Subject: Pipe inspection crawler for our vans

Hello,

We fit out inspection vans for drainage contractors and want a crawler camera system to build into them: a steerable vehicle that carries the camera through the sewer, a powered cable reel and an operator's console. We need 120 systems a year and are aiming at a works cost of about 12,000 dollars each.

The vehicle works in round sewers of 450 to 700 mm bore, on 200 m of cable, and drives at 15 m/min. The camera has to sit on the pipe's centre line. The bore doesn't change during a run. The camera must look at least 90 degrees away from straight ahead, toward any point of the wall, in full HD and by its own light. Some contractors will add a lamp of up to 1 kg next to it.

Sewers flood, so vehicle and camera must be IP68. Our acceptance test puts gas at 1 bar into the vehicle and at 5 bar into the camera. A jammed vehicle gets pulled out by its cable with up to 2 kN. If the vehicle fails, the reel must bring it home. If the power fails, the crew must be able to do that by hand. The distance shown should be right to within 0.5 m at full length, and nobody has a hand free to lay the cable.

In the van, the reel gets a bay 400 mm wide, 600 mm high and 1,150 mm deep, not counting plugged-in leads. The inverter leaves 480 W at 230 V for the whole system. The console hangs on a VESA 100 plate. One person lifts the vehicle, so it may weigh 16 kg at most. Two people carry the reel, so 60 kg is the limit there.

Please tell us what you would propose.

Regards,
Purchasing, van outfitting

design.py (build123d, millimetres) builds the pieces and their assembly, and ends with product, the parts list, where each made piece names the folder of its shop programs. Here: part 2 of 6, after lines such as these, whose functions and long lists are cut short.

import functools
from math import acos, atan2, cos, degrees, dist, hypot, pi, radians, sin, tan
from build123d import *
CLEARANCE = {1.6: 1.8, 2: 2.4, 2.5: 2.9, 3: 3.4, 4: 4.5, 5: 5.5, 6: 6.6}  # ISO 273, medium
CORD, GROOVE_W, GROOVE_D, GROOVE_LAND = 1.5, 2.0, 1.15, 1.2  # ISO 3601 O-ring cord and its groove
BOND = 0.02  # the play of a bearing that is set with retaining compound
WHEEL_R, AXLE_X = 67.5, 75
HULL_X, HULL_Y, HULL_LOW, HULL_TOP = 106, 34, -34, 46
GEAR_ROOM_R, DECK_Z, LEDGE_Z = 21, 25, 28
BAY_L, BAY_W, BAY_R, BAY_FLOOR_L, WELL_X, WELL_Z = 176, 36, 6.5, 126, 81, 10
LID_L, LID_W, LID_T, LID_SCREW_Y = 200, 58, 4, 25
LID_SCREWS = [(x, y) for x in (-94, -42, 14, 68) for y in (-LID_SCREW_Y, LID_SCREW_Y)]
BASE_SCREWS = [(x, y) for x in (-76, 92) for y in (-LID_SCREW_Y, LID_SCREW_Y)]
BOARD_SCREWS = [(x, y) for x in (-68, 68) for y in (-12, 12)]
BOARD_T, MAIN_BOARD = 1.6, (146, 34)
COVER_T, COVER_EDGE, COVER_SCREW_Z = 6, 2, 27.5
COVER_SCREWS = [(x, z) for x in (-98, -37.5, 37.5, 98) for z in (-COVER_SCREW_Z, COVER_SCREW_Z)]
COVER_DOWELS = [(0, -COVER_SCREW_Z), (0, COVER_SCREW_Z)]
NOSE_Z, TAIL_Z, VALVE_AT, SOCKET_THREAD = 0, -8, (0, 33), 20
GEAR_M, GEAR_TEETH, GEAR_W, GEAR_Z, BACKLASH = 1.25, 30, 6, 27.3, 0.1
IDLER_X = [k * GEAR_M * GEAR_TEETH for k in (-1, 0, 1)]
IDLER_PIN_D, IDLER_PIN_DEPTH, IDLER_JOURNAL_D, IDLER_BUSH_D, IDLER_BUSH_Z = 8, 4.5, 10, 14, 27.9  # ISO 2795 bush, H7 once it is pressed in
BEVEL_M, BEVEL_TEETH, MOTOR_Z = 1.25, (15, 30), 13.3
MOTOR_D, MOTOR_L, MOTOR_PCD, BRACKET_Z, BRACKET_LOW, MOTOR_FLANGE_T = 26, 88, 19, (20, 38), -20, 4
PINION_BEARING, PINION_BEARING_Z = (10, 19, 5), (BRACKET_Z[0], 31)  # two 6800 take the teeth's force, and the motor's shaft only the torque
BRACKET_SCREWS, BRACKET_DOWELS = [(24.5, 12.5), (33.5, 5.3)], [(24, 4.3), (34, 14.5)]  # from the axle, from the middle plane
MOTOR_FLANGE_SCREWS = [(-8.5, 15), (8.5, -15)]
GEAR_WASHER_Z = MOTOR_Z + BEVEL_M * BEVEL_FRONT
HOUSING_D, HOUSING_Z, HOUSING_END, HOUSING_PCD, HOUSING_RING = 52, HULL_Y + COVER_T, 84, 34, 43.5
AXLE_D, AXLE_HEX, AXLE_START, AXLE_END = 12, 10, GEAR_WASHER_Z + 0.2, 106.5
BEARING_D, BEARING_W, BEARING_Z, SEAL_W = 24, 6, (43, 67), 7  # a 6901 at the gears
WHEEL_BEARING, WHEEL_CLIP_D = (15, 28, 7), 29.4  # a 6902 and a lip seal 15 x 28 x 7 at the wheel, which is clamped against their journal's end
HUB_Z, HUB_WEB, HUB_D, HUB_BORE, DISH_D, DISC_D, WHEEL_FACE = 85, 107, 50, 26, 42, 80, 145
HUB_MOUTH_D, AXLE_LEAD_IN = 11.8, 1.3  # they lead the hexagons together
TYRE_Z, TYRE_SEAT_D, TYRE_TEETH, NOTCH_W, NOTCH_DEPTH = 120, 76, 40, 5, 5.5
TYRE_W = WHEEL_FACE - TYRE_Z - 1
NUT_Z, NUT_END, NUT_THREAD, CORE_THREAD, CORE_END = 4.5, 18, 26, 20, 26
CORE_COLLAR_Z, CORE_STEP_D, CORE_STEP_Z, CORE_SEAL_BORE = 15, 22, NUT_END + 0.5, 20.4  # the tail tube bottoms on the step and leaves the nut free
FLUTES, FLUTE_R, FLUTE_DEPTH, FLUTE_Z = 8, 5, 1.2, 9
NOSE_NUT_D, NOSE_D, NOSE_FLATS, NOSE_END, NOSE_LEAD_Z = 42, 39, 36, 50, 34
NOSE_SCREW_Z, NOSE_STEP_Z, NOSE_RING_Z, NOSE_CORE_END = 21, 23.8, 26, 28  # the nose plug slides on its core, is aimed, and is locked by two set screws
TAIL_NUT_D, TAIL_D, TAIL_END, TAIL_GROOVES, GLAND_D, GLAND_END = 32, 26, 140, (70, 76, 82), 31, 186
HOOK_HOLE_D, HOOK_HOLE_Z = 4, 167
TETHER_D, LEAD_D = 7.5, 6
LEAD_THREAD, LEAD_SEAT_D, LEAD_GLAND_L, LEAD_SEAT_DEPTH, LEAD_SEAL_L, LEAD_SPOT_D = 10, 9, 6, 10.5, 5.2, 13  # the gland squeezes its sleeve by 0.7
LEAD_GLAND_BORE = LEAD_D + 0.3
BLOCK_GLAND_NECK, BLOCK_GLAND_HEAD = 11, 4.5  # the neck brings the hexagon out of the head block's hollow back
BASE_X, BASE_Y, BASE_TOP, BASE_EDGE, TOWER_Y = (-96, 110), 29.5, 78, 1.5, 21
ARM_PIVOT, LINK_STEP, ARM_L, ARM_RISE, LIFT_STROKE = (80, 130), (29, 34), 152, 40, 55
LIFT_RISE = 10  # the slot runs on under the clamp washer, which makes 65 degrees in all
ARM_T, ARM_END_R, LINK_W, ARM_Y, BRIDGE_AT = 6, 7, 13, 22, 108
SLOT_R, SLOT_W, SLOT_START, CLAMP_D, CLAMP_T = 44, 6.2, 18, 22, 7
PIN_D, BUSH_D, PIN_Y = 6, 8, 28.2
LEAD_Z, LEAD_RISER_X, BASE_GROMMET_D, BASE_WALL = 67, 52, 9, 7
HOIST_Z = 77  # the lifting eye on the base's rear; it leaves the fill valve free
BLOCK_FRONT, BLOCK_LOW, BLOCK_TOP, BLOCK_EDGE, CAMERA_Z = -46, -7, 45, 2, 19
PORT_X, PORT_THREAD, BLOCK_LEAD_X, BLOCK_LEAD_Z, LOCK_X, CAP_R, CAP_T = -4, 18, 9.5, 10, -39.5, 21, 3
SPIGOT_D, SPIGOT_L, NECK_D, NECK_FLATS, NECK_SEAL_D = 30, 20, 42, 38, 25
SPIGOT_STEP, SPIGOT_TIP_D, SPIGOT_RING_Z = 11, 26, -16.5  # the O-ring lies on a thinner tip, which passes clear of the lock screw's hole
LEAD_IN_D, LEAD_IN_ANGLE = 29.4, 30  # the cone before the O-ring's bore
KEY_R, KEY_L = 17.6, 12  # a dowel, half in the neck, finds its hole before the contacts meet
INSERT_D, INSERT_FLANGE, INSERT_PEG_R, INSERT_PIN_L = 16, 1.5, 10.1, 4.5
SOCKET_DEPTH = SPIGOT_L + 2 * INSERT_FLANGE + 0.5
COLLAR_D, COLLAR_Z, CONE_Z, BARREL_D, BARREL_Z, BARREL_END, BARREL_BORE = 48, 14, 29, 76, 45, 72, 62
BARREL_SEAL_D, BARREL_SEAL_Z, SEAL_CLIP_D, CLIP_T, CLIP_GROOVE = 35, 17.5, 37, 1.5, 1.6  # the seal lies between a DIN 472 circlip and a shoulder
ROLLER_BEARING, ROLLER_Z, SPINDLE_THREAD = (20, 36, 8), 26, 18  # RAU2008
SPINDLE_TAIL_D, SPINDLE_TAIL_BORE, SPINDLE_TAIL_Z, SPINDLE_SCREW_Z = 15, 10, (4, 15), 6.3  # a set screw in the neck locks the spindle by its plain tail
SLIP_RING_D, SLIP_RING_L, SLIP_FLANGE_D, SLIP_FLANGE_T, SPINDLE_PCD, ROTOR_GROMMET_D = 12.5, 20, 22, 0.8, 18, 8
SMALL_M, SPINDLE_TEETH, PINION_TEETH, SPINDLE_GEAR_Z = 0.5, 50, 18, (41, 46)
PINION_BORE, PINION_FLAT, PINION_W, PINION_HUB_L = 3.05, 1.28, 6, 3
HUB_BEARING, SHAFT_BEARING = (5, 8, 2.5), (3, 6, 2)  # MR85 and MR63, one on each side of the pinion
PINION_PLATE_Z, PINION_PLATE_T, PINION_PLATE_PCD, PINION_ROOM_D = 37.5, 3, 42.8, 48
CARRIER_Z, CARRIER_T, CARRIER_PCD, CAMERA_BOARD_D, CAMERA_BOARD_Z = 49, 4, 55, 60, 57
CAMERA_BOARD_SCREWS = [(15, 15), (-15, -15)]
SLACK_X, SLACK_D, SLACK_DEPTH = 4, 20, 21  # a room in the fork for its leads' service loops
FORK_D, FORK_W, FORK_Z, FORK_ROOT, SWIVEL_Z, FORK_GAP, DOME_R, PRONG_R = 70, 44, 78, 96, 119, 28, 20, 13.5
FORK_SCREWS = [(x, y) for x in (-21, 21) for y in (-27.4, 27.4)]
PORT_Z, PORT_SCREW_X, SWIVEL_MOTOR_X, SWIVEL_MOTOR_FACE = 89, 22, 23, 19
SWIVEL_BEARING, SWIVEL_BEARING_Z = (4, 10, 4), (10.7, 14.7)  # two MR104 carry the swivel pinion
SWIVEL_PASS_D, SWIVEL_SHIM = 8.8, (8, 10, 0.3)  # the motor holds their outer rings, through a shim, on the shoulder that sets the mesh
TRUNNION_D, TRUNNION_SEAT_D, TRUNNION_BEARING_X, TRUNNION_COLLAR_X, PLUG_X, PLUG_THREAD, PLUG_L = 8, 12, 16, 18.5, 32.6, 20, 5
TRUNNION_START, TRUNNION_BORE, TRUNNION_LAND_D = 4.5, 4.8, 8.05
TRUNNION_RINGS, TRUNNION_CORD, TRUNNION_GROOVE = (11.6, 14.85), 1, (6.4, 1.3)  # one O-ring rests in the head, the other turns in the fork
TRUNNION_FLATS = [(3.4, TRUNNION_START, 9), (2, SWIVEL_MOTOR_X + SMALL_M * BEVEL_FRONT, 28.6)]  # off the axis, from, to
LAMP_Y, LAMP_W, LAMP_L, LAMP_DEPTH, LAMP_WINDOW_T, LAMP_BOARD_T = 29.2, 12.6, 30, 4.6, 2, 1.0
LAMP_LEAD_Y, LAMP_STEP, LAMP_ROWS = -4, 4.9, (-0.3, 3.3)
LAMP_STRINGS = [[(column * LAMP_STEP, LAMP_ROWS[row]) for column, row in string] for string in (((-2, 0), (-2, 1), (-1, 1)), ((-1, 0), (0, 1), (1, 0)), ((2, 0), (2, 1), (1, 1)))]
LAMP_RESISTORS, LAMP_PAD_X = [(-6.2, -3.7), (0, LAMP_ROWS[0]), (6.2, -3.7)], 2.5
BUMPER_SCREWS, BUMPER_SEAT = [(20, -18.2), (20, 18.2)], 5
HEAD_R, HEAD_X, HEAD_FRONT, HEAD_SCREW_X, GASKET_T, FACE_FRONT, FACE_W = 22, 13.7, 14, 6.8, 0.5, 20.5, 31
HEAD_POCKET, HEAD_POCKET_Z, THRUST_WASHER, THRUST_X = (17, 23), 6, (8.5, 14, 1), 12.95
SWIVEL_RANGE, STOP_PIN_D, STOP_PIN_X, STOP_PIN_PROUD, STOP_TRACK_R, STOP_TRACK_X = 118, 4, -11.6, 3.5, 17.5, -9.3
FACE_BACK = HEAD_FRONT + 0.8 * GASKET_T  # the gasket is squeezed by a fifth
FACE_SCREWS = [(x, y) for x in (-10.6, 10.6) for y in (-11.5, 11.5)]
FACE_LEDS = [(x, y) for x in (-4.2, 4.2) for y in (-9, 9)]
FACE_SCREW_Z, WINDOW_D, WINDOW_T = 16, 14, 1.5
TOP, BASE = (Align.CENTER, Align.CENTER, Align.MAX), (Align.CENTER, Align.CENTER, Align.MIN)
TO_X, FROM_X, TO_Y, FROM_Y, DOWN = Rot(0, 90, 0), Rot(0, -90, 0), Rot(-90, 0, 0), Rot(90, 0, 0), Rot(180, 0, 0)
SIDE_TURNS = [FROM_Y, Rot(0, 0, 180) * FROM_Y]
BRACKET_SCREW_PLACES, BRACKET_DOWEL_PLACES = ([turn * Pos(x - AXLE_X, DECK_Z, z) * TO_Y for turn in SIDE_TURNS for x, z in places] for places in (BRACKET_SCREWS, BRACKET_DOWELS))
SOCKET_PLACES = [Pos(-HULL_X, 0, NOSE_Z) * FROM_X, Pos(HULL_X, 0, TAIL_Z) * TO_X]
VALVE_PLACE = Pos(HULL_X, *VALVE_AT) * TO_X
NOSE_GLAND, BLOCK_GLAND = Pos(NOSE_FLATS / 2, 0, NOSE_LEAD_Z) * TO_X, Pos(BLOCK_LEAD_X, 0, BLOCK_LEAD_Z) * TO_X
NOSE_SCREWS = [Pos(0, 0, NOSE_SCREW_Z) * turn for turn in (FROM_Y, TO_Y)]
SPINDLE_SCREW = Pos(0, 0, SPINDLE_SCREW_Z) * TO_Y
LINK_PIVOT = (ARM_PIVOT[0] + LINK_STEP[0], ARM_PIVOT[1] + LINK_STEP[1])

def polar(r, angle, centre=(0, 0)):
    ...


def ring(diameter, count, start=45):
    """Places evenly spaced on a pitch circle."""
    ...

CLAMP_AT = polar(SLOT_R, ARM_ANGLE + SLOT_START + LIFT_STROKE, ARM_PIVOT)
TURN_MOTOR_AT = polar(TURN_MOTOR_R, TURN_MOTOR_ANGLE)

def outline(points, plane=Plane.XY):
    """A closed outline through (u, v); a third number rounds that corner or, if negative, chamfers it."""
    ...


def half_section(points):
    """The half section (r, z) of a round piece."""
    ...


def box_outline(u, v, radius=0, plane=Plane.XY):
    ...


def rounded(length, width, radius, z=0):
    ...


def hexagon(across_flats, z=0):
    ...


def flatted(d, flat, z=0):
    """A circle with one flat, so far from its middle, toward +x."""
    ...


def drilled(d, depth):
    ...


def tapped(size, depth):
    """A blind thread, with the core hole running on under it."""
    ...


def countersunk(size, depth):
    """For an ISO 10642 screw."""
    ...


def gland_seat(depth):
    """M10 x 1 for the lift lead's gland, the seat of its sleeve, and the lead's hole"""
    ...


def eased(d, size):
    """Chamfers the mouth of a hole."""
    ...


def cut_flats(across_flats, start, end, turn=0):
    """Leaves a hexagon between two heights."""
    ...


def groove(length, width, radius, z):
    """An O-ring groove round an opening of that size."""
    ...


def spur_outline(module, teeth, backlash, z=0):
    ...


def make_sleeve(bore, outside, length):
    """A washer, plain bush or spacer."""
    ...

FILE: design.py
# ---------------------------------------------------------------- hull
def make_hull():
    with BuildPart() as p:
        extrude(box_outline((-HULL_X, HULL_X), (HULL_LOW, HULL_TOP), plane=Plane.XZ), amount=HULL_Y, both=True)
        with BuildSketch(Plane.XZ):  # gear room
            SlotCenterToCenter(2 * AXLE_X, 2 * GEAR_ROOM_R)
        extrude(amount=HULL_Y, both=True, mode=Mode.SUBTRACT)
        for length, width, floor in ((LID_L + 0.4, LID_W + 0.4, HULL_TOP - LID_T), (BAY_L, BAY_W, LEDGE_Z), (BAY_FLOOR_L, BAY_W, DECK_Z)):
            extrude(rounded(length, width, BAY_R, floor), amount=HULL_TOP - floor, mode=Mode.SUBTRACT)
        with BuildSketch(Plane.XY.offset(WELL_Z)):  # wire wells
            with Locations((-WELL_X, 0), (WELL_X, 0)):
                SlotOverall(24, 13, rotation=90)
        extrude(amount=LEDGE_Z - WELL_Z, mode=Mode.SUBTRACT)
        with Locations(*[(x, y, HULL_TOP - LID_T) for x, y in LID_SCREWS]):
            tapped(3, 7)
        with Locations(*[(x, y, HULL_TOP - LID_T) for x, y in BASE_SCREWS]):
            tapped(4, 9)
        with Locations(*[(x, y, LEDGE_Z) for x, y in BOARD_SCREWS]):
            drilled(3, LEDGE_Z - GEAR_ROOM_R)
        with Locations(*BRACKET_SCREW_PLACES):
            countersunk(4, DECK_Z - GEAR_ROOM_R)
        with Locations(*BRACKET_DOWEL_PLACES):
            drilled(4, DECK_Z - GEAR_ROOM_R)
        with Locations(*[turn * Pos(x, z, HULL_Y) for turn in SIDE_TURNS for x, z in COVER_SCREWS]):
            tapped(3, 7)
        with Locations(*[turn * Pos(x, z, HULL_Y) for turn in SIDE_TURNS for x, z in COVER_DOWELS]):
            drilled(3, 8)
        with Locations(*SOCKET_PLACES):  # M20 x 1.5
            drilled(SOCKET_THREAD, 22)
        with Locations(VALVE_PLACE):  # M8 x 1
            drilled(8, 9)
            drilled(7, 20)
    return p.part


def make_lid():
    with BuildPart() as p:
        extrude(rounded(LID_L, LID_W, BAY_R), amount=LID_T)
        extrude(groove(BAY_L, BAY_W, BAY_R, 0), amount=GROOVE_D, mode=Mode.SUBTRACT)
        with Locations(*[(x, y, LID_T) for x, y in LID_SCREWS]):
            countersunk(3, LID_T)
        with Locations(*[(x, y, LID_T) for x, y in BASE_SCREWS]):
            drilled(CLEARANCE[4], LID_T)
    return p.part


def make_side_cover():
    with BuildPart() as p:
        extrude(box_outline((-HULL_X, HULL_X), (HULL_LOW, HULL_TOP)), amount=COVER_T)
        chamfer(p.edges().group_by(Axis.Z)[-1], COVER_EDGE)
        extrude(groove(2 * (AXLE_X + GEAR_ROOM_R), 2 * GEAR_ROOM_R, GEAR_ROOM_R, 0), amount=GROOVE_D, mode=Mode.SUBTRACT)
        with Locations(*[(x, z, COVER_T) for x, z in COVER_SCREWS]):
            countersunk(3, COVER_T)
        with Locations((-AXLE_X, 0, COVER_T), (AXLE_X, 0, COVER_T)):
            drilled(BEARING_D, COVER_T)
        with Locations(*[Pos(x, 0) * at * DOWN for x in (-AXLE_X, AXLE_X) for at in ring(HOUSING_PCD, 4)]):
            countersunk(3, COVER_T)
        with Locations(*[Pos(x, 0) * DOWN for x in IDLER_X]):
            drilled(IDLER_PIN_D, IDLER_PIN_DEPTH)
        with Locations(*[Pos(x, z) * DOWN for x, z in COVER_DOWELS]):
            drilled(3.1, 3.5)
    return p.part


def make_main_board():
    with BuildPart() as p:
        extrude(rounded(*MAIN_BOARD, 2), amount=BOARD_T)
        with Locations(*[(x, y, BOARD_T) for x, y in BOARD_SCREWS]):
            drilled(3.2, BOARD_T)
    return p.part


# ---------------------------------------------------------------- wheel drive
def make_axle_housing():
    r, seat, wide, slot = HOUSING_D / 2, BEARING_D / 2, WHEEL_BEARING[1] / 2, WHEEL_CLIP_D / 2
    step, clip = BEARING_Z[1] - 1, BEARING_Z[1] + WHEEL_BEARING[2]
    with BuildPart() as p:
        revolve(half_section([(9, HOUSING_Z - 5), (seat - 0.02, HOUSING_Z - 5, -0.5), (seat - 0.02, HOUSING_Z), (r, HOUSING_Z, -0.5), (r, HOUSING_END, -1), (wide, HOUSING_END, -0.6),
                              (wide, clip + 1.4), (slot, clip + 1.4), (slot, clip + 0.1), (wide, clip + 0.1), (wide, step), (seat, step, -0.6), (seat, BEARING_Z[0]), (9, BEARING_Z[0])]), Axis.Z)
        with Locations((0, 0, HOUSING_Z)):  # O-ring 42 x 1.5
            add(make_sleeve(HOUSING_RING - GROOVE_W, HOUSING_RING + GROOVE_W, GROOVE_D), mode=Mode.SUBTRACT)
        with Locations(*[Pos(0, 0, HOUSING_Z) * at * DOWN for at in ring(HOUSING_PCD, 4)]):
            tapped(3, 7.5)
    return p.part


def make_axle():
    """Its journals are ground to k5."""
    r, wide, inner, outer = AXLE_D / 2 + 0.005, WHEEL_BEARING[0] / 2 + 0.005, BEARING_Z[0] + BEARING_W, BEARING_Z[1]
    with BuildPart() as p:
        revolve(half_section([(0, AXLE_START), (r, AXLE_START, -0.6), (r, inner), (7.5, inner, -0.3), (7.5, inner + 2), (9, inner + 2, -0.3), (9, outer, -0.3),
                              (wide, outer), (wide, HUB_Z, -0.4), (r, HUB_Z), (r, AXLE_END, -AXLE_LEAD_IN), (0, AXLE_END)]), Axis.Z)
        cut_flats(AXLE_HEX - 0.04, AXLE_START, GEAR_Z + GEAR_W)
        cut_flats(AXLE_HEX - 0.04, HUB_Z, AXLE_END)
        with Locations(Pos(0, 0, AXLE_START) * DOWN):
            tapped(5, 10)
        with Locations((0, 0, AXLE_END)):
            tapped(6, 12)
    return p.part


def make_axle_gear():
    with BuildPart() as p:
        extrude(spur_outline(GEAR_M, GEAR_TEETH, BACKLASH), amount=GEAR_W)
        extrude(hexagon(AXLE_HEX), amount=GEAR_W, mode=Mode.SUBTRACT)
    return p.part


def make_idler():
    with BuildPart() as p:
        extrude(spur_outline(GEAR_M, GEAR_TEETH, BACKLASH), amount=GEAR_W)
        Cylinder(IDLER_BUSH_D / 2, GEAR_W, align=BASE, mode=Mode.SUBTRACT)
    return p.part


def make_idler_pin():
    """Its thin end is pressed into the cover up to the journal's shoulder."""
    seat, journal, head, tip = IDLER_PIN_D / 2 + 0.015, IDLER_JOURNAL_D / 2 - 0.02, IDLER_BUSH_Z - 0.1, HULL_Y + IDLER_PIN_DEPTH - 0.3
    with BuildPart() as p:
        revolve(half_section([(0, head - 1), (6.5, head - 1, -0.3), (6.5, head), (journal, head), (journal, HULL_Y), (seat, HULL_Y), (seat, tip, -0.4), (0, tip)]), Axis.Z)
    return p.part


def make_gear_spacer():
    length = GEAR_Z - GEAR_WASHER_Z
    with BuildPart() as p:
        revolve(half_section([(5.8, 0, -0.3), (8, 0, -0.3), (8, length, -0.3), (5.8, length, -0.3)]), Axis.Z)
    return p.part


def make_motor_bracket():
    """The pinion's bearing block; z runs along the motor from the bevel pair's apex, y is up and x inward."""
    (front, back), half, (_, seat, width) = BRACKET_Z, MOTOR_D / 2, PINION_BEARING
    foot = lambda places: [Pos(MOTOR_Z - z, GEAR_ROOM_R, x) * TO_Y for x, z in places]
    with BuildPart() as p:
        extrude(box_outline((-half, half), (BRACKET_LOW, GEAR_ROOM_R), 1, Plane.XY.offset(front)), amount=back - front)
        with Locations((0, 0, back)):
            drilled(seat - 2, back - front)
            with Locations(*MOTOR_FLANGE_SCREWS):
                tapped(4, 9.5)
        with Locations(Pos(0, 0, front) * DOWN):
            drilled(seat + BOND, PINION_BEARING_Z[1] + width - front)
        with Locations(*foot(BRACKET_SCREWS)):
            tapped(4, 7.5)
        with Locations(*foot(BRACKET_DOWELS)):
            drilled(4, 7)
    return p.part


def make_motor_flange():
    half = MOTOR_D / 2
    with BuildPart() as p:
        extrude(box_outline((-half, half), (BRACKET_LOW, -BRACKET_LOW), 1), amount=MOTOR_FLANGE_T)
        with Locations((0, 0, MOTOR_FLANGE_T)):
            drilled(12.05, MOTOR_FLANGE_T)
            with Locations(*MOTOR_FLANGE_SCREWS):
                drilled(CLEARANCE[4], MOTOR_FLANGE_T)
        with Locations(*[at * DOWN for at in ring(MOTOR_PCD, 4)]):
            countersunk(3, MOTOR_FLANGE_T)
    return p.part


def make_wheel_hub():
    disc, seat = DISC_D / 2, TYRE_SEAT_D / 2
    with BuildPart() as p:
        revolve(half_section([(4, HUB_Z), (HUB_D / 2, HUB_Z, -1), (HUB_D / 2, 103), (disc - 6, TYRE_Z - 2), (disc, TYRE_Z - 2, -0.5), (disc, TYRE_Z + 2), (seat, TYRE_Z + 2), (seat, WHEEL_FACE - 3), (disc, WHEEL_FACE - 3),
                              (disc, WHEEL_FACE, -0.5), (DISH_D / 2, WHEEL_FACE), (HUB_BORE / 2, WHEEL_FACE - 7), (HUB_BORE / 2, HUB_WEB), (4, HUB_WEB)]), Axis.Z)
        extrude(hexagon(AXLE_HEX, HUB_Z), amount=HUB_WEB - HUB_Z, mode=Mode.SUBTRACT)
        with Locations(Pos(0, 0, HUB_Z) * DOWN):
            eased(8, HUB_MOUTH_D / 2 - 4)
    return p.part


def make_tyre():
    """Conical, to sit in a round pipe."""
    disc, seat = DISC_D / 2, TYRE_SEAT_D / 2
    with BuildPart() as p:
        revolve(half_section([(disc, 0), (WHEEL_R, 0), (WHEEL_R, 11, 12), (52, TYRE_W, 8), (disc, TYRE_W), (disc, TYRE_W - 2), (seat, TYRE_W - 2), (seat, 2), (disc, 2)]), Axis.Z)
        floor = WHEEL_R - NOTCH_DEPTH
        notch = extrude(half_section([(floor, -1), (WHEEL_R + 1, -1), (WHEEL_R + 1, TYRE_W - 3), (floor - 4, TYRE_W - 3), (floor - 1, 11)]), amount=NOTCH_W / 2, both=True, mode=Mode.PRIVATE)
        with PolarLocations(0, TYRE_TEETH, start_angle=180 / TYRE_TEETH):
            add(notch, mode=Mode.SUBTRACT)
    return p.part


# ---------------------------------------------------------------- plugs
def make_coupling_nut(outside):
    """M26 x 1; its lip bears on the plug core's collar."""
    r, thread, lip = outside / 2, NUT_THREAD / 2, CORE_STEP_D / 2 + 0.15
    with BuildPart() as p:
        revolve(half_section([(thread, NUT_Z), (r, NUT_Z, -0.8), (r, NUT_END, -0.8), (lip, NUT_END), (lip, CORE_COLLAR_Z), (thread + 0.2, CORE_COLLAR_Z), (thread + 0.2, 12.5), (thread, 12.5)]), Axis.Z)
        with BuildSketch(Plane.XY.offset(FLUTE_Z)):
            with PolarLocations(r + FLUTE_R - FLUTE_DEPTH, FLUTES, 180 / FLUTES):
                Circle(FLUTE_R)
        extrude(amount=NUT_END - FLUTE_Z, mode=Mode.SUBTRACT)
    return p.part


def make_nose_plug():
    """It is pushed straight onto the wired core; the O-ring passes clear of the set screws' holes into a coned bore."""
    r, mouth, bore, step = NOSE_D / 2, CORE_STEP_D / 2 + 0.025, CORE_SEAL_BORE / 2, NOSE_STEP_Z + 0.1
    with BuildPart() as p:
        revolve(half_section([(r, CORE_STEP_Z, -0.6), (r, NOSE_END - 5, -1.5), (r - 4, NOSE_END - 5), (r - 4, NOSE_END, -1), (9, NOSE_END), (8, NOSE_END - 1), (0, NOSE_END - 1),
                              (0, 42), (5.5, 42), (5.5, NOSE_CORE_END), (bore, NOSE_CORE_END), (bore, step + 1.2), (mouth, step), (mouth, CORE_STEP_Z, -0.3)]), Axis.Z)
        cut_flats(NOSE_FLATS, CORE_STEP_Z + 5, NOSE_END, 30)
        with Locations(NOSE_GLAND):
            gland_seat(NOSE_FLATS / 2)
        with Locations(*[at * Pos(0, 0, r) for at in NOSE_SCREWS]):
            drilled(3, r)
    return p.part


def make_lead_gland(neck=0, head=2):
    """M10 x 1; it squeezes the sleeve onto the lead until its collar bears on z = 0."""
    r, bore, top = LEAD_THREAD / 2, LEAD_GLAND_BORE / 2, neck + head
    with BuildPart() as p:
        revolve(half_section([(bore, -LEAD_GLAND_L), (r, -LEAD_GLAND_L, -0.6), (r, -1.5), (r - 0.7, -1.5), (r - 0.7, 0), (6, 0), (6, top, -0.4), (bore, top, -0.6)]), Axis.Z)
        cut_flats(11, neck, top)
    return p.part


def make_block_gland():
    return make_lead_gland(BLOCK_GLAND_NECK, BLOCK_GLAND_HEAD)


def make_tail_tube():
    """Its mouth has the bore for the core's O-ring, then M20 x 1."""
    r, thread, bore, step = TAIL_D / 2, CORE_THREAD / 2, CORE_SEAL_BORE / 2, CORE_STEP_Z + GROOVE_W + 0.2
    grooves = [point for z in TAIL_GROOVES for point in ((r, z), (r - 1.2, z), (r - 1.2, z + 3), (r, z + 3))]
    with BuildPart() as p:
        revolve(half_section([(r, CORE_STEP_Z, -0.6), *grooves, (r, TAIL_END, -0.5), (11, TAIL_END), (11, TAIL_END + 2), (12, TAIL_END + 2, -0.5), (12, TAIL_END + 12, -0.7),
                              (9.5, TAIL_END + 12), (9.5, CORE_END + 1), (thread, CORE_END + 1), (thread, step), (bore, step), (bore, CORE_STEP_Z, -0.3)]), Axis.Z)
    return p.part


def make_potting():
    """Epoxy round the joints and the fanned-out aramid: it seals the plug core and takes the tether's pull into the tube"""
    r, end = TETHER_D / 2, TAIL_END + 10
    with BuildPart() as p:
        revolve(half_section([(0, 16), (6.98, 16), (6.98, CORE_END), (9.48, CORE_END), (9.48, end), (r, end), (r, 22), (0, 22)]), Axis.Z)
    return p.part


def make_gland_ring():
    """Sealing ring with its bend sleeve; it is drawn 1.6 longer than its room."""
    r, start = TETHER_D / 2, TAIL_END + 11.2
    with BuildPart() as p:
        revolve(half_section([(r, start), (11.4, start), (11.4, start + 11.6), (4.9, start + 11.6), (4.9, GLAND_END + 1), (r, GLAND_END + 1)]), Axis.Z)
    return p.part


def make_tail_gland():
    """M24 x 1; it squeezes the rubber ring onto the tether."""
    r = GLAND_D / 2
    with BuildPart() as p:
        revolve(half_section([(12, TAIL_END), (r - 1, TAIL_END, -0.6), (r - 1, TAIL_END + 10), (r, TAIL_END + 13), (r, GLAND_END - 9, 14), (7, GLAND_END), (5, GLAND_END, -0.5), (5, TAIL_END + 22), (11.5, TAIL_END + 22),
                              (11.5, TAIL_END + 13), (12, TAIL_END + 13)]), Axis.Z)
        with Locations(*[Pos(0, 0, HOOK_HOLE_Z) * turn * Pos(0, 0, r) for turn in (FROM_Y, TO_Y)]):  # for a hook spanner
            drilled(HOOK_HOLE_D, 4)
    return p.part


# ---------------------------------------------------------------- lift
def make_lift_base():
    front, rear = BASE_X
    tower = [(-20, BASE_TOP), (rear, BASE_TOP), (rear, 97, 10), (101, 123, 25), (103, 147, 9), (119, 162, 6), (108, 175, 6), (72, 143, 20), (34, 118, 12), (26, 90, 20)]
    with BuildPart() as p:
        extrude(box_outline(BASE_X, (HULL_TOP, BASE_TOP), plane=Plane.XZ), amount=BASE_Y, both=True)
        chamfer([e for face in p.faces().filter_by(Axis.Y) for e in face.edges()], BASE_EDGE)
        extrude(outline(tower, Plane.XZ), amount=TOWER_Y, both=True)
        extrude(box_outline((front + BASE_WALL, 62), (-18, 18), 6.5, Plane.XY.offset(HULL_TOP)), amount=27, mode=Mode.SUBTRACT)
        with Locations(Pos(front, 0, LEAD_Z) * FROM_X):
            drilled(BASE_GROMMET_D, BASE_WALL + 1)
        with Locations(Pos(LEAD_RISER_X, 0, HULL_TOP) * DOWN):
            drilled(10, 92)
        with Locations(Pos(rear, 0, HOIST_Z) * TO_X):  # lifting eye
            tapped(12, 20.5)
        with Locations(*[Pos(x, -TOWER_Y, z) * FROM_Y for x, z in (ARM_PIVOT, LINK_PIVOT)]):
            drilled(PIN_D, 2 * TOWER_Y)
        with Locations(*[Pos(CLAMP_AT[0], 0, CLAMP_AT[1]) * turn * Pos(0, 0, TOWER_Y) for turn in SIDE_TURNS]):
            tapped(6, 11.5)
        with Locations(*[(x, y, BASE_TOP) for x, y in BASE_SCREWS]):
            drilled(CLEARANCE[4], BASE_TOP - HULL_TOP)
            drilled(7.5, 4)
    return p.part

def make_lift_arm():
    """x runs from its pivot on the tower to the head block."""
    r = ARM_END_R
    with BuildPart() as p:
        with BuildSketch():
            add(outline([(ARM_L, -r), (ARM_L, r), (106, r, 110), (44, 37, 60), (20, 48.5, 40), (-14, 51, 14), (-28, 24, 20), (-15, -r, 8)]))
            with Locations((ARM_L, 0)):
                Circle(r)
            with BuildLine(mode=Mode.PRIVATE) as slot:
                CenterArc((0, 0), SLOT_R, SLOT_START, LIFT_STROKE + LIFT_RISE)
            SlotArc(slot.edge(), SLOT_W, mode=Mode.SUBTRACT)
        extrude(amount=ARM_T)
        with Locations((0, 0, ARM_T), (ARM_L, 0, ARM_T)):
            drilled(BUSH_D, ARM_T)
    return p.part


def make_lift_link():
    with BuildPart() as p:
        with BuildSketch():
            with Locations((ARM_L / 2, 0)):
                SlotCenterToCenter(ARM_L, LINK_W)
        extrude(amount=ARM_T)
        with Locations((0, 0, ARM_T), (ARM_L, 0, ARM_T)):
            drilled(BUSH_D, ARM_T)
        with Locations((BRIDGE_AT, 0, ARM_T)):
            countersunk(3, ARM_T)
    return p.part


def make_spacer_rod(d, length, thread, depth):
    """A rod that is tapped at both ends, centred on z = 0."""
    with BuildPart() as p:
        revolve(half_section([(0, -length / 2), (d / 2, -length / 2, -0.5), (d / 2, length / 2, -0.5), (0, length / 2)]), Axis.Z)
        with Locations(Pos(0, 0, length / 2), Pos(0, 0, -length / 2) * DOWN):
            tapped(thread, depth)
    return p.part


def make_link_bridge():
    return make_spacer_rod(12, 2 * ARM_Y, 3, 7.5)


def make_pivot_pin():
    return make_spacer_rod(PIN_D - 0.03, 2 * PIN_Y, 3, 8.5)


def make_clamp_washer():
    r = CLAMP_D / 2
    with BuildPart() as p:
        revolve(half_section([(3.3, 0), (r, 0, -0.4), (r, CLAMP_T, -2), (5.5, CLAMP_T, -0.4), (5.5, 3), (3.3, 3)]), Axis.Z)
    return p.part


def make_head_block():
    """Its origin is the arms' upper pivot."""
    side = [(BLOCK_FRONT, BLOCK_LOW), (8, BLOCK_LOW, 7), (11, 15, 7), (26, 26, 7), (38, 27, 6), (37, 41, 6), (22, BLOCK_TOP, 20), (BLOCK_FRONT, BLOCK_TOP)]
    with BuildPart() as p:
        extrude(outline(side, Plane.XZ), amount=TOWER_Y, both=True)
        chamfer([e for face in p.faces().filter_by(Axis.Y) for e in face.edges()], BLOCK_EDGE / 2)
        with Locations(*[Pos(x, -TOWER_Y, z) * FROM_Y for x, z in ((0, 0), LINK_STEP)]):
            drilled(PIN_D, 2 * TOWER_Y)
        with Locations(Pos(BLOCK_FRONT, 0, CAMERA_Z) * FROM_X):  # camera socket
            drilled(SPIGOT_D, SPIGOT_STEP + 0.5)
            with Locations((0, 0, -SPIGOT_STEP - 0.5)):
                Cone(SPIGOT_TIP_D / 2, LEAD_IN_D / 2, (LEAD_IN_D - SPIGOT_TIP_D) / 2 / tan(radians(LEAD_IN_ANGLE)), align=TOP, mode=Mode.SUBTRACT)
            drilled(SPIGOT_TIP_D, SOCKET_DEPTH)
            drilled(INSERT_D, PORT_X - BLOCK_FRONT)
            with Locations((KEY_R, 0)):
                drilled(3.1, KEY_L / 2 + 1)
            with Locations((INSERT_PEG_R, 0, -SOCKET_DEPTH)):
                drilled(2.1, 2.2)
        with Locations((PORT_X, 0, BLOCK_TOP)):  # M18 x 1
            drilled(PORT_THREAD, 9)
            drilled(PORT_THREAD - 1, 12)
            with Locations((-3.5, 0)):
                drilled(8, BLOCK_TOP - BLOCK_LEAD_Z + 3.5)
        with Locations(BLOCK_GLAND):
            Cylinder(LEAD_SPOT_D / 2, 6, align=BASE, mode=Mode.SUBTRACT)
            gland_seat(17)
        with Locations(Pos(LOCK_X, 0, BLOCK_LOW) * DOWN):
            drilled(5, CAMERA_Z - BLOCK_LOW - 10)
    return p.part


def make_port_cap():
    """M18 x 1, fitted with thread sealant."""
    with BuildPart() as p:
        extrude(outline([(*polar(CAP_R + 5, angle), 5) for angle in (30, 150, 270)]), amount=CAP_T)
        revolve(half_section([(0, 0), (8.2, 0), (8.2, -2), (PORT_THREAD / 2, -2, -0.4), (PORT_THREAD / 2, -8, -0.7), (0, -8)]), Axis.Z)
        with Locations((0, 0, CAP_T)):  # M8 x 1
            drilled(8, CAP_T + 8)
    return p.part


# ---------------------------------------------------------------- camera
def make_neck():
    spigot, tip, nose, thread, bore = SPIGOT_D / 2 - 0.02, SPIGOT_TIP_D / 2 - 0.03, NECK_SEAL_D / 2, SPINDLE_THREAD / 2, INSERT_D / 2
    lock, seal, (deep, shallow) = BLOCK_FRONT - LOCK_X, SPIGOT_TIP_D / 2 - GROOVE_D, (SPIGOT_RING_Z + k * GROOVE_W / 2 for k in (-1, 1))
    with BuildPart() as p:
        revolve(half_section([(bore, -SPIGOT_L, -0.4), (tip, -SPIGOT_L, -0.8), (tip, deep), (seal, deep), (seal, shallow), (tip, shallow), (tip, -SPIGOT_STEP), (spigot, -SPIGOT_STEP, -0.5), (spigot, lock - 2.7),
                              (spigot - 2, lock - 2.7), (spigot - 2, lock + 2.7), (spigot, lock + 2.7), (spigot, 0), (NECK_D / 2, 0, -1), (NECK_D / 2, COLLAR_Z - 0.5, -1), (nose, COLLAR_Z - 0.5), (nose, ROLLER_Z, -0.6),
                              (thread, ROLLER_Z), (thread, 13), (thread - 0.5, 13), (thread - 0.5, 9), (bore, 9)]), Axis.Z)
        cut_flats(NECK_FLATS, 0, 9)
        with Locations(Pos(KEY_R, 0) * DOWN):
            drilled(3, KEY_L / 2 + 1)
        with Locations(Pos(INSERT_PEG_R, 0, -SPIGOT_L) * DOWN):
            drilled(2.1, 2.2)
        with Locations(SPINDLE_SCREW * Pos(0, 0, NECK_FLATS / 2)):  # its set screw is fitted with thread sealant
            drilled(4, NECK_FLATS / 2)
    return p.part


def make_spindle():
    """Fixed in the neck; the barrel turns round it and its pinion walks round its teeth."""
    seat, thread, (start, end) = ROLLER_BEARING[0] / 2, SPINDLE_THREAD / 2, SPINDLE_GEAR_Z
    shoulder, tail, (tip, root) = ROLLER_Z + ROLLER_BEARING[2], SPINDLE_TAIL_D / 2, SPINDLE_TAIL_Z
    with BuildPart() as p:
        revolve(half_section([(0, tip), (tail, tip, -0.4), (tail, root), (thread, root, -0.7), (thread, 24, -0.5), (thread - 0.7, 24), (thread - 0.7, ROLLER_Z + 0.4),
                              (seat, ROLLER_Z + 0.4, -0.3), (seat, shoulder), (11.5, shoulder), (11.5, start), (0, start)]), Axis.Z)
        extrude(spur_outline(SMALL_M, SPINDLE_TEETH, 0.05, start), amount=end - start)
        with Locations((0, 0, end)):
            drilled(SLIP_RING_D, end - root)
            drilled(SPINDLE_TAIL_BORE, end - tip)
            with Locations(*ring(SPINDLE_PCD, 2, 0)):  # pin spanner
                drilled(2, 3)
            with Locations(*ring(SPINDLE_PCD, 2, 90)):
                tapped(1.6, 4)
    return p.part


def make_barrel():
    collar, r, seat, clip = COLLAR_D / 2, BARREL_D / 2, ROLLER_BEARING[1] / 2 - 0.005, ROLLER_Z + ROLLER_BEARING[2]
    seal, slot = BARREL_SEAL_D / 2, SEAL_CLIP_D / 2
    with BuildPart() as p:
        revolve(half_section([(seal, COLLAR_Z, -0.5), (collar + 1, COLLAR_Z, -1), (collar + 1, COLLAR_Z + 5), (collar, COLLAR_Z + 5), (collar, CONE_Z), (r, BARREL_Z - 2, 9), (r, BARREL_END, -0.5), (BARREL_BORE / 2, BARREL_END, -0.6),
                              (BARREL_BORE / 2, CARRIER_Z), (PINION_ROOM_D / 2, CARRIER_Z), (PINION_ROOM_D / 2, PINION_PLATE_Z), (seat, PINION_PLATE_Z, -0.4), (seat, clip + 1.7), (seat + 1, clip + 1.7),
                              (seat + 1, clip + 0.1), (seat, clip + 0.1), (seat, ROLLER_Z), (16, ROLLER_Z), (16, BARREL_SEAL_Z + SEAL_W), (seal, BARREL_SEAL_Z + SEAL_W),
                              (seal, BARREL_SEAL_Z), (slot, BARREL_SEAL_Z), (slot, BARREL_SEAL_Z - CLIP_GROOVE), (seal, BARREL_SEAL_Z - CLIP_GROOVE)]), Axis.Z)
        with Locations(*[Pos(0, 0, CARRIER_Z) * at for at in ring(CARRIER_PCD, 3, 75)]):
            tapped(3, 7)
        with Locations(*[Pos(0, 0, PINION_PLATE_Z) * at for at in ring(PINION_PLATE_PCD, 3, 75)]):
            tapped(2.5, 5.8)
        with Locations(*[(x, y, BARREL_END) for x, y in FORK_SCREWS]):
            tapped(3, 7.5)
    return p.part


def make_carrier():
    with BuildPart() as p:
        Cylinder(BARREL_BORE / 2 - 0.02, CARRIER_T, align=BASE)
        with Locations((0, 0, CARRIER_T)):
            drilled(ROTOR_GROMMET_D, CARRIER_T)
            with Locations(*ring(CARRIER_PCD, 3, 75)):
                drilled(CLEARANCE[3], CARRIER_T)
            with Locations(*CAMERA_BOARD_SCREWS):
                drilled(2.5, CARRIER_T)
            with Locations(TURN_MOTOR_AT):
                drilled(SHAFT_BEARING[1] + BOND, CARRIER_T)
                with Locations(*ring(9.6, 2)):
                    drilled(CLEARANCE[1.6], CARRIER_T)
    return p.part


def make_pinion_plate():
    """It holds the bearing on the pinion's hub"""
    with BuildPart() as p:
        Cylinder(PINION_ROOM_D / 2 - 0.02, PINION_PLATE_T, align=BASE)
        with Locations((0, 0, PINION_PLATE_T)):
            drilled(23.5, PINION_PLATE_T)
            with Locations(TURN_MOTOR_AT):
                drilled(HUB_BEARING[1] + BOND, PINION_PLATE_T)
            with Locations(*ring(PINION_PLATE_PCD, 3, 75)):
                drilled(CLEARANCE[2.5], PINION_PLATE_T)
    return p.part


def make_pinion():
    with BuildPart() as p:
        extrude(spur_outline(SMALL_M, PINION_TEETH, 0.05), amount=PINION_W)
        revolve(half_section([(0, -PINION_HUB_L), (HUB_BEARING[0] / 2 - 0.005, -PINION_HUB_L, -0.2), (HUB_BEARING[0] / 2 - 0.005, 0), (0, 0)]), Axis.Z)
        extrude(flatted(PINION_BORE, PINION_FLAT, -PINION_HUB_L), amount=PINION_HUB_L + PINION_W, mode=Mode.SUBTRACT)
    return p.part


def make_slip_ring():
    """The stator, with a socket in its back for the neck's lead."""
    with BuildPart() as p:
        Cylinder(SLIP_RING_D / 2 - 0.03, SLIP_RING_L, align=BASE)
        extrude(rounded(8.6, 3, 0.3), amount=4, mode=Mode.SUBTRACT)
        with Locations((0, 0, SLIP_RING_L + SLIP_FLANGE_T)):
            Cylinder(SLIP_FLANGE_D / 2, SLIP_FLANGE_T, align=TOP)
            drilled(5.35, 12 + SLIP_FLANGE_T)
            with Locations(*ring(SPINDLE_PCD, 2, 90)):
                drilled(CLEARANCE[1.6], SLIP_FLANGE_T)
    return p.part


def make_slip_ring_rotor():
    """A grommet in the carrier grips its end and turns it."""
    with BuildPart() as p:
        revolve(half_section([(0, 8.05), (2.65, 8.05), (2.65, SLIP_RING_L + 8, -0.5), (0, SLIP_RING_L + 8)]), Axis.Z)
    return p.part


def make_camera_board():
    with BuildPart() as p:
        Cylinder(CAMERA_BOARD_D / 2, BOARD_T, align=BASE)
        with Locations((0, 0, BOARD_T)):
            drilled(6, BOARD_T)
            with Locations(TURN_MOTOR_AT):
                drilled(14, BOARD_T)
            with Locations(*CAMERA_BOARD_SCREWS):
                drilled(2.7, BOARD_T)
    return p.part


def dome(start):
    """The half section of the fork's round body, from start to its tip."""
    tip = SWIVEL_Z + HEAD_R + 1
    return [(FORK_D / 2, start), (FORK_D / 2, tip, DOME_R), (0, tip)]


def prong_plan(grow=0):
    """The fork as seen along the swivel axis."""
    with BuildSketch(Plane.YZ) as s:
        with Locations((0, SWIVEL_Z)):
            Rectangle(FORK_W + 4 * grow, SWIVEL_Z - FORK_Z, align=(Align.CENTER, Align.MAX))
            Circle(PRONG_R + grow)
        fillet([v for v in s.vertices() if abs(abs(v.X) - PRONG_R - grow) < 0.01], 3.2 + grow)
    return s.sketch


def fork_blank():
    spigot = BARREL_BORE / 2 - 0.03
    seal = BARREL_BORE / 2 - GROOVE_D
    return half_section([(0, BARREL_END), (28.2, BARREL_END), (28.2, 66), (spigot, 66, -0.6), (spigot, 68), (seal, 68), (seal, 68 + GROOVE_W), (spigot, 68 + GROOVE_W), (spigot, BARREL_END), (BARREL_D / 2, BARREL_END, -0.5),
                         (BARREL_D / 2, FORK_Z, -0.5), *dome(FORK_Z)])


def make_fork():
    relief = TRUNNION_BEARING_X - 0.2
    with BuildPart() as p:
        revolve(fork_blank(), Axis.Z)
        with BuildPart(mode=Mode.INTERSECT):
            extrude(prong_plan(), amount=FORK_D, both=True)
            Box(2 * BARREL_D, 2 * BARREL_D, FORK_Z, align=BASE)
        with Locations((0, 0, FORK_ROOT)):
            Box(FORK_GAP, FORK_D, FORK_D, align=BASE, mode=Mode.SUBTRACT)
        with Locations(*[Pos(0, 0, SWIVEL_Z) * turn * Pos(0, 0, FORK_D / 2) for turn in (TO_X, FROM_X)]):  # trunnion seats, M20 x 1
            for d, floor in ((23.2, PLUG_X), (PLUG_THREAD, PLUG_X - PLUG_L - 0.5), (PLUG_THREAD - 1, TRUNNION_COLLAR_X), (TRUNNION_SEAT_D, TRUNNION_BEARING_X), (10.6, relief), (TRUNNION_LAND_D, 0)):
                drilled(d, FORK_D / 2 - floor)
            with Locations((0, 0, relief - FORK_D / 2)):
                eased(TRUNNION_LAND_D, 0.3)
        with Locations((STOP_PIN_X, 0, FORK_ROOT)):
            drilled(STOP_PIN_D, 7.5)
        with Locations(Pos(SWIVEL_MOTOR_X, 0, BARREL_END) * DOWN):  # swivel motor
            drilled(SWIVEL_BEARING[1] + 0.01, SWIVEL_Z - SWIVEL_BEARING_Z[0] - BARREL_END)
            drilled(SWIVEL_PASS_D, SWIVEL_Z - 4.5 - BARREL_END)
        with Locations(Pos(-SWIVEL_MOTOR_X, 0, BARREL_END) * DOWN):  # wire way
            drilled(9.5, SWIVEL_Z - 4.5 - BARREL_END)
        with Locations(Pos(*TURN_MOTOR_AT, BARREL_END) * DOWN):  # room for the rotation motor
            drilled(14, 20)
        with Locations(Pos(SLACK_X, 0, BARREL_END) * DOWN):
            drilled(SLACK_D, SLACK_DEPTH)
        with Locations(*[Pos(x, -FORK_W / 2, PORT_Z) * FROM_Y for x in (-PORT_SCREW_X, PORT_SCREW_X)]):  # one screw clamps the swivel motor, the other is a plug; both take thread sealant
            drilled(6, FORK_W / 2)
        with Locations(Pos(0, -FORK_W / 2, PORT_Z) * FROM_Y):  # M8 x 1
            drilled(8, 8.5)
            drilled(7, 16)
        with BuildSketch(Plane.XY.offset(FORK_Z)):
            with Locations((0, -LAMP_Y), (0, LAMP_Y)):
                SlotOverall(LAMP_L, LAMP_W)
        extrude(amount=-LAMP_DEPTH, mode=Mode.SUBTRACT)
        with Locations(*[(0, k * (LAMP_Y + LAMP_LEAD_Y), FORK_Z) for k in (-1, 1)]):  # lamp leads
            drilled(4, FORK_Z - BARREL_END)
        with Locations(*[(x, y, FORK_Z) for x, y in FORK_SCREWS]):
            drilled(CLEARANCE[3], FORK_Z - BARREL_END)
        with Locations(*[(k * x, y, SWIVEL_Z) for x, y in BUMPER_SCREWS for k in (-1, 1)]):
            tapped(2.5, 6)
    return p.part


def make_bumper():
    with BuildPart() as p:
        revolve(half_section([(0, SWIVEL_Z), *dome(SWIVEL_Z)]), Axis.Z)
        with Locations(Pos(FORK_GAP / 2, 0, SWIVEL_Z) * TO_X):
            Cylinder(HEAD_R, FORK_D, align=BASE, mode=Mode.INTERSECT)
        extrude(prong_plan(0.2), amount=FORK_D, mode=Mode.SUBTRACT)
        with Locations(*[(x, y, SWIVEL_Z + HEAD_R) for x, y in BUMPER_SCREWS]):
            drilled(CLEARANCE[2.5], HEAD_R)
        for x, y in BUMPER_SCREWS:
            with BuildSketch(Plane.XY.offset(SWIVEL_Z + BUMPER_SEAT)):
                with Locations((x, 1.15 * y)):
                    SlotCenterToCenter(0.3 * abs(y), 5.2, rotation=90)
            extrude(amount=HEAD_R, mode=Mode.SUBTRACT)
    return p.part


def make_prong_plug():
    """M20 x 1, fitted with thread sealant; its head bears on z = 0."""
    r = PLUG_THREAD / 2
    with BuildPart() as p:
        revolve(half_section([(0, 1.3 - PLUG_L), (8.2, 1.3 - PLUG_L), (8.2, -PLUG_L), (r, -PLUG_L, -0.6), (r, -1.5), (r - 0.7, -1.5), (r - 0.7, 0), (11.5, 0), (11.5, 1.4, -0.6), (0, 1.4)]), Axis.Z)
        with Locations((0, -6, 1.4), (0, 6, 1.4)):  # pin spanner
            drilled(2.5, 2)
    return p.part


def trunnion_section(bore, crown):
    """Two O-ring grooves, the bearing's seat in k5, and a collar."""
    r, seat, (root, width) = TRUNNION_D / 2 - 0.01, TRUNNION_D / 2 + 0.004, TRUNNION_GROOVE
    grooves = [point for z in TRUNNION_RINGS for point in ((r, z - width / 2), (root / 2, z - width / 2), (root / 2, z + width / 2), (r, z + width / 2))]
    return half_section([(bore, TRUNNION_START), (r, TRUNNION_START, -0.3), *grooves, (seat, TRUNNION_BEARING_X), (seat, TRUNNION_COLLAR_X), (4.6, TRUNNION_COLLAR_X), (4.6, TRUNNION_COLLAR_X + 0.8), *crown])


def make_drive_trunnion():
    """z runs up the swivel axis from the middle of the head."""
    collar, (_, shoulder, top) = TRUNNION_COLLAR_X + 0.8, TRUNNION_FLATS[1]
    with BuildPart() as p:
        revolve(trunnion_section(0, [(3.8, collar), (3.8, shoulder), (2.485, shoulder), (2.485, top, -0.2), (0, top)]), Axis.Z)
        for flat, start, end in TRUNNION_FLATS:
            extrude(box_outline((flat, 6), (-5, 5), plane=Plane.XY.offset(start)), amount=end - start, mode=Mode.SUBTRACT)
    return p.part


def make_hollow_trunnion():
    with BuildPart() as p:
        revolve(trunnion_section(TRUNNION_BORE / 2, [(TRUNNION_BORE / 2, TRUNNION_COLLAR_X + 0.8, -0.4)]), Axis.Z)
    return p.part


def stop_track():
    """The step in the head's rim that the stop pin runs in; its two ends are the swivel's stops."""
    end = SWIVEL_RANGE - 90
    wall = [polar(STOP_PIN_D / 2, end + 90, polar(r, end)) for r in (STOP_TRACK_R - 2, HEAD_R + 8)]
    with BuildSketch(Plane.YZ.offset(STOP_TRACK_X)) as s:
        Polygon(*[(-y, z) for y, z in wall], (-wall[1][0], -HEAD_R - 1), (wall[1][0], -HEAD_R - 1), *wall[::-1], align=None)
        Circle(STOP_TRACK_R, mode=Mode.SUBTRACT)
        fillet(s.vertices().sort_by_distance((0, 0, 0))[:2], 1.7)
    return s.sketch


def make_camera_head():
    """Its origin is on the swivel axis, which is x; it looks along z."""
    with BuildPart() as p:
        Cylinder(HEAD_R, 2 * HEAD_X, rotation=(0, 90, 0))
        split(bisect_by=Plane.XY.offset(HEAD_FRONT), keep=Keep.BOTTOM)
        extrude(rounded(*HEAD_POCKET, 3.2, HEAD_POCKET_Z), amount=HEAD_FRONT, mode=Mode.SUBTRACT)
        extrude(stop_track(), amount=HEAD_X, dir=(-1, 0, 0), mode=Mode.SUBTRACT)
        with Locations(*[turn * Pos(0, 0, THRUST_X) for turn in (TO_X, FROM_X)]):  # thrust washers centre it in the fork
            Cylinder(THRUST_WASHER[1] / 2 + 0.05, HEAD_X - THRUST_X, align=BASE, mode=Mode.SUBTRACT)
            eased(TRUNNION_D, 0.4)
        with Locations(Pos(HEAD_X, 0, 0) * TO_X):
            drilled(TRUNNION_D, 2 * HEAD_X)
        with Locations((-1, 0, HEAD_POCKET_Z)):  # wire way
            drilled(6, HEAD_POCKET_Z)
        with Locations(*[Pos(x, -HEAD_R, 0) * FROM_Y for x in (-HEAD_SCREW_X, HEAD_SCREW_X)]):  # set screws, fitted with thread sealant
            drilled(3, HEAD_R)
        with Locations(*[(x, y, HEAD_FRONT) for x, y in FACE_SCREWS]):
            tapped(2, 4.8)
    return p.part


def make_face_gasket():
    with BuildPart() as p:
        extrude(rounded(2 * HEAD_X, FACE_W, 1), amount=GASKET_T)
        extrude(rounded(*HEAD_POCKET, 3.2), amount=GASKET_T, mode=Mode.SUBTRACT)
        with Locations(*[(x, y, GASKET_T) for x, y in FACE_SCREWS]):
            drilled(CLEARANCE[2], GASKET_T)
    return p.part


def make_face_plate():
    with BuildPart() as p:
        with Locations((0, 0, FACE_BACK)):
            Box(2 * HEAD_X, FACE_W, FACE_FRONT - FACE_BACK, align=BASE)
        Cylinder(HEAD_R, 2 * HEAD_X, rotation=(0, 90, 0), mode=Mode.INTERSECT)
        with Locations((0, 0, FACE_FRONT)):
            drilled(WINDOW_D + 0.1, WINDOW_T)
            drilled(8.1, FACE_FRONT - FACE_BACK)
            with Locations(*FACE_LEDS):
                drilled(3.1, FACE_FRONT - FACE_BACK)
            with Locations(*FACE_SCREWS):
                drilled(4.2, FACE_FRONT - FACE_SCREW_Z)
                drilled(CLEARANCE[2], FACE_FRONT - FACE_BACK)
    return p.part


def make_imager():
    """Board camera with its lens; z = 0 is the back of the face plate."""
    with BuildPart() as p:
        Box(14, 13, 6, align=TOP)
        Cylinder(4, 4, align=BASE)
        with Locations((0, 0, 4)):
            drilled(5.5, 0.6)
    return p.part


def make_disc(d, thickness):
    with BuildPart() as p:
        Cylinder(d / 2, thickness, align=BASE)
    return p.part


def make_grommet(hole, wall):
    """The wall lies below z = 0."""
    bore, r, lip = hole / 2 - 1.5, hole / 2, hole / 2 + 1.5
    with BuildPart() as p:
        revolve(half_section([(bore, -wall - 1.5), (lip, -wall - 1.5, 0.7), (lip, -wall), (r, -wall), (r, 0), (lip, 0), (lip, 1.5, 0.7), (bore, 1.5)]), Axis.Z)
    return p.part


def make_led():
    with BuildPart() as p:
        revolve(half_section([(0, -1), (1.9, -1), (1.9, 0), (1.5, 0), (1.5, 4.6, 1.4), (0, 4.6)]), Axis.Z)
    return p.part


def make_lamp_board():
    with BuildPart() as p:
        with BuildSketch():
            SlotOverall(LAMP_L - 0.4, LAMP_W - 0.4)
        extrude(amount=LAMP_BOARD_T)
        with Locations((0, LAMP_LEAD_Y, LAMP_BOARD_T)):
            drilled(2, LAMP_BOARD_T)
    return p.part


def make_lamp_resin():
    """Clear resin over the lamp board and round its lead: it seals the pocket and backs the window against the water"""
    with BuildPart() as p:
        with BuildSketch():
            SlotOverall(LAMP_L - 0.04, LAMP_W - 0.04)
        extrude(amount=LAMP_DEPTH - LAMP_BOARD_T - LAMP_WINDOW_T)
        for places, size in (([at for string in LAMP_STRINGS for at in string], (4.4, 3.1, 1)), (LAMP_RESISTORS, (4.2, 2, 0.8))):
            with Locations(*places):
                Box(*size, align=BASE, mode=Mode.SUBTRACT)
        with Locations((0, LAMP_LEAD_Y, -LAMP_BOARD_T)):
            Cylinder(0.98, LAMP_BOARD_T, align=BASE)
            Cylinder(1.98, FORK_Z - LAMP_DEPTH - BARREL_END, align=TOP)
            drilled(1.4, FORK_Z - LAMP_DEPTH - BARREL_END)
    return p.part


def make_lamp_window():
    with BuildPart() as p:
        with BuildSketch():
            SlotOverall(LAMP_L - 0.4, LAMP_W - 0.4)
        extrude(amount=LAMP_WINDOW_T)
    return p.part
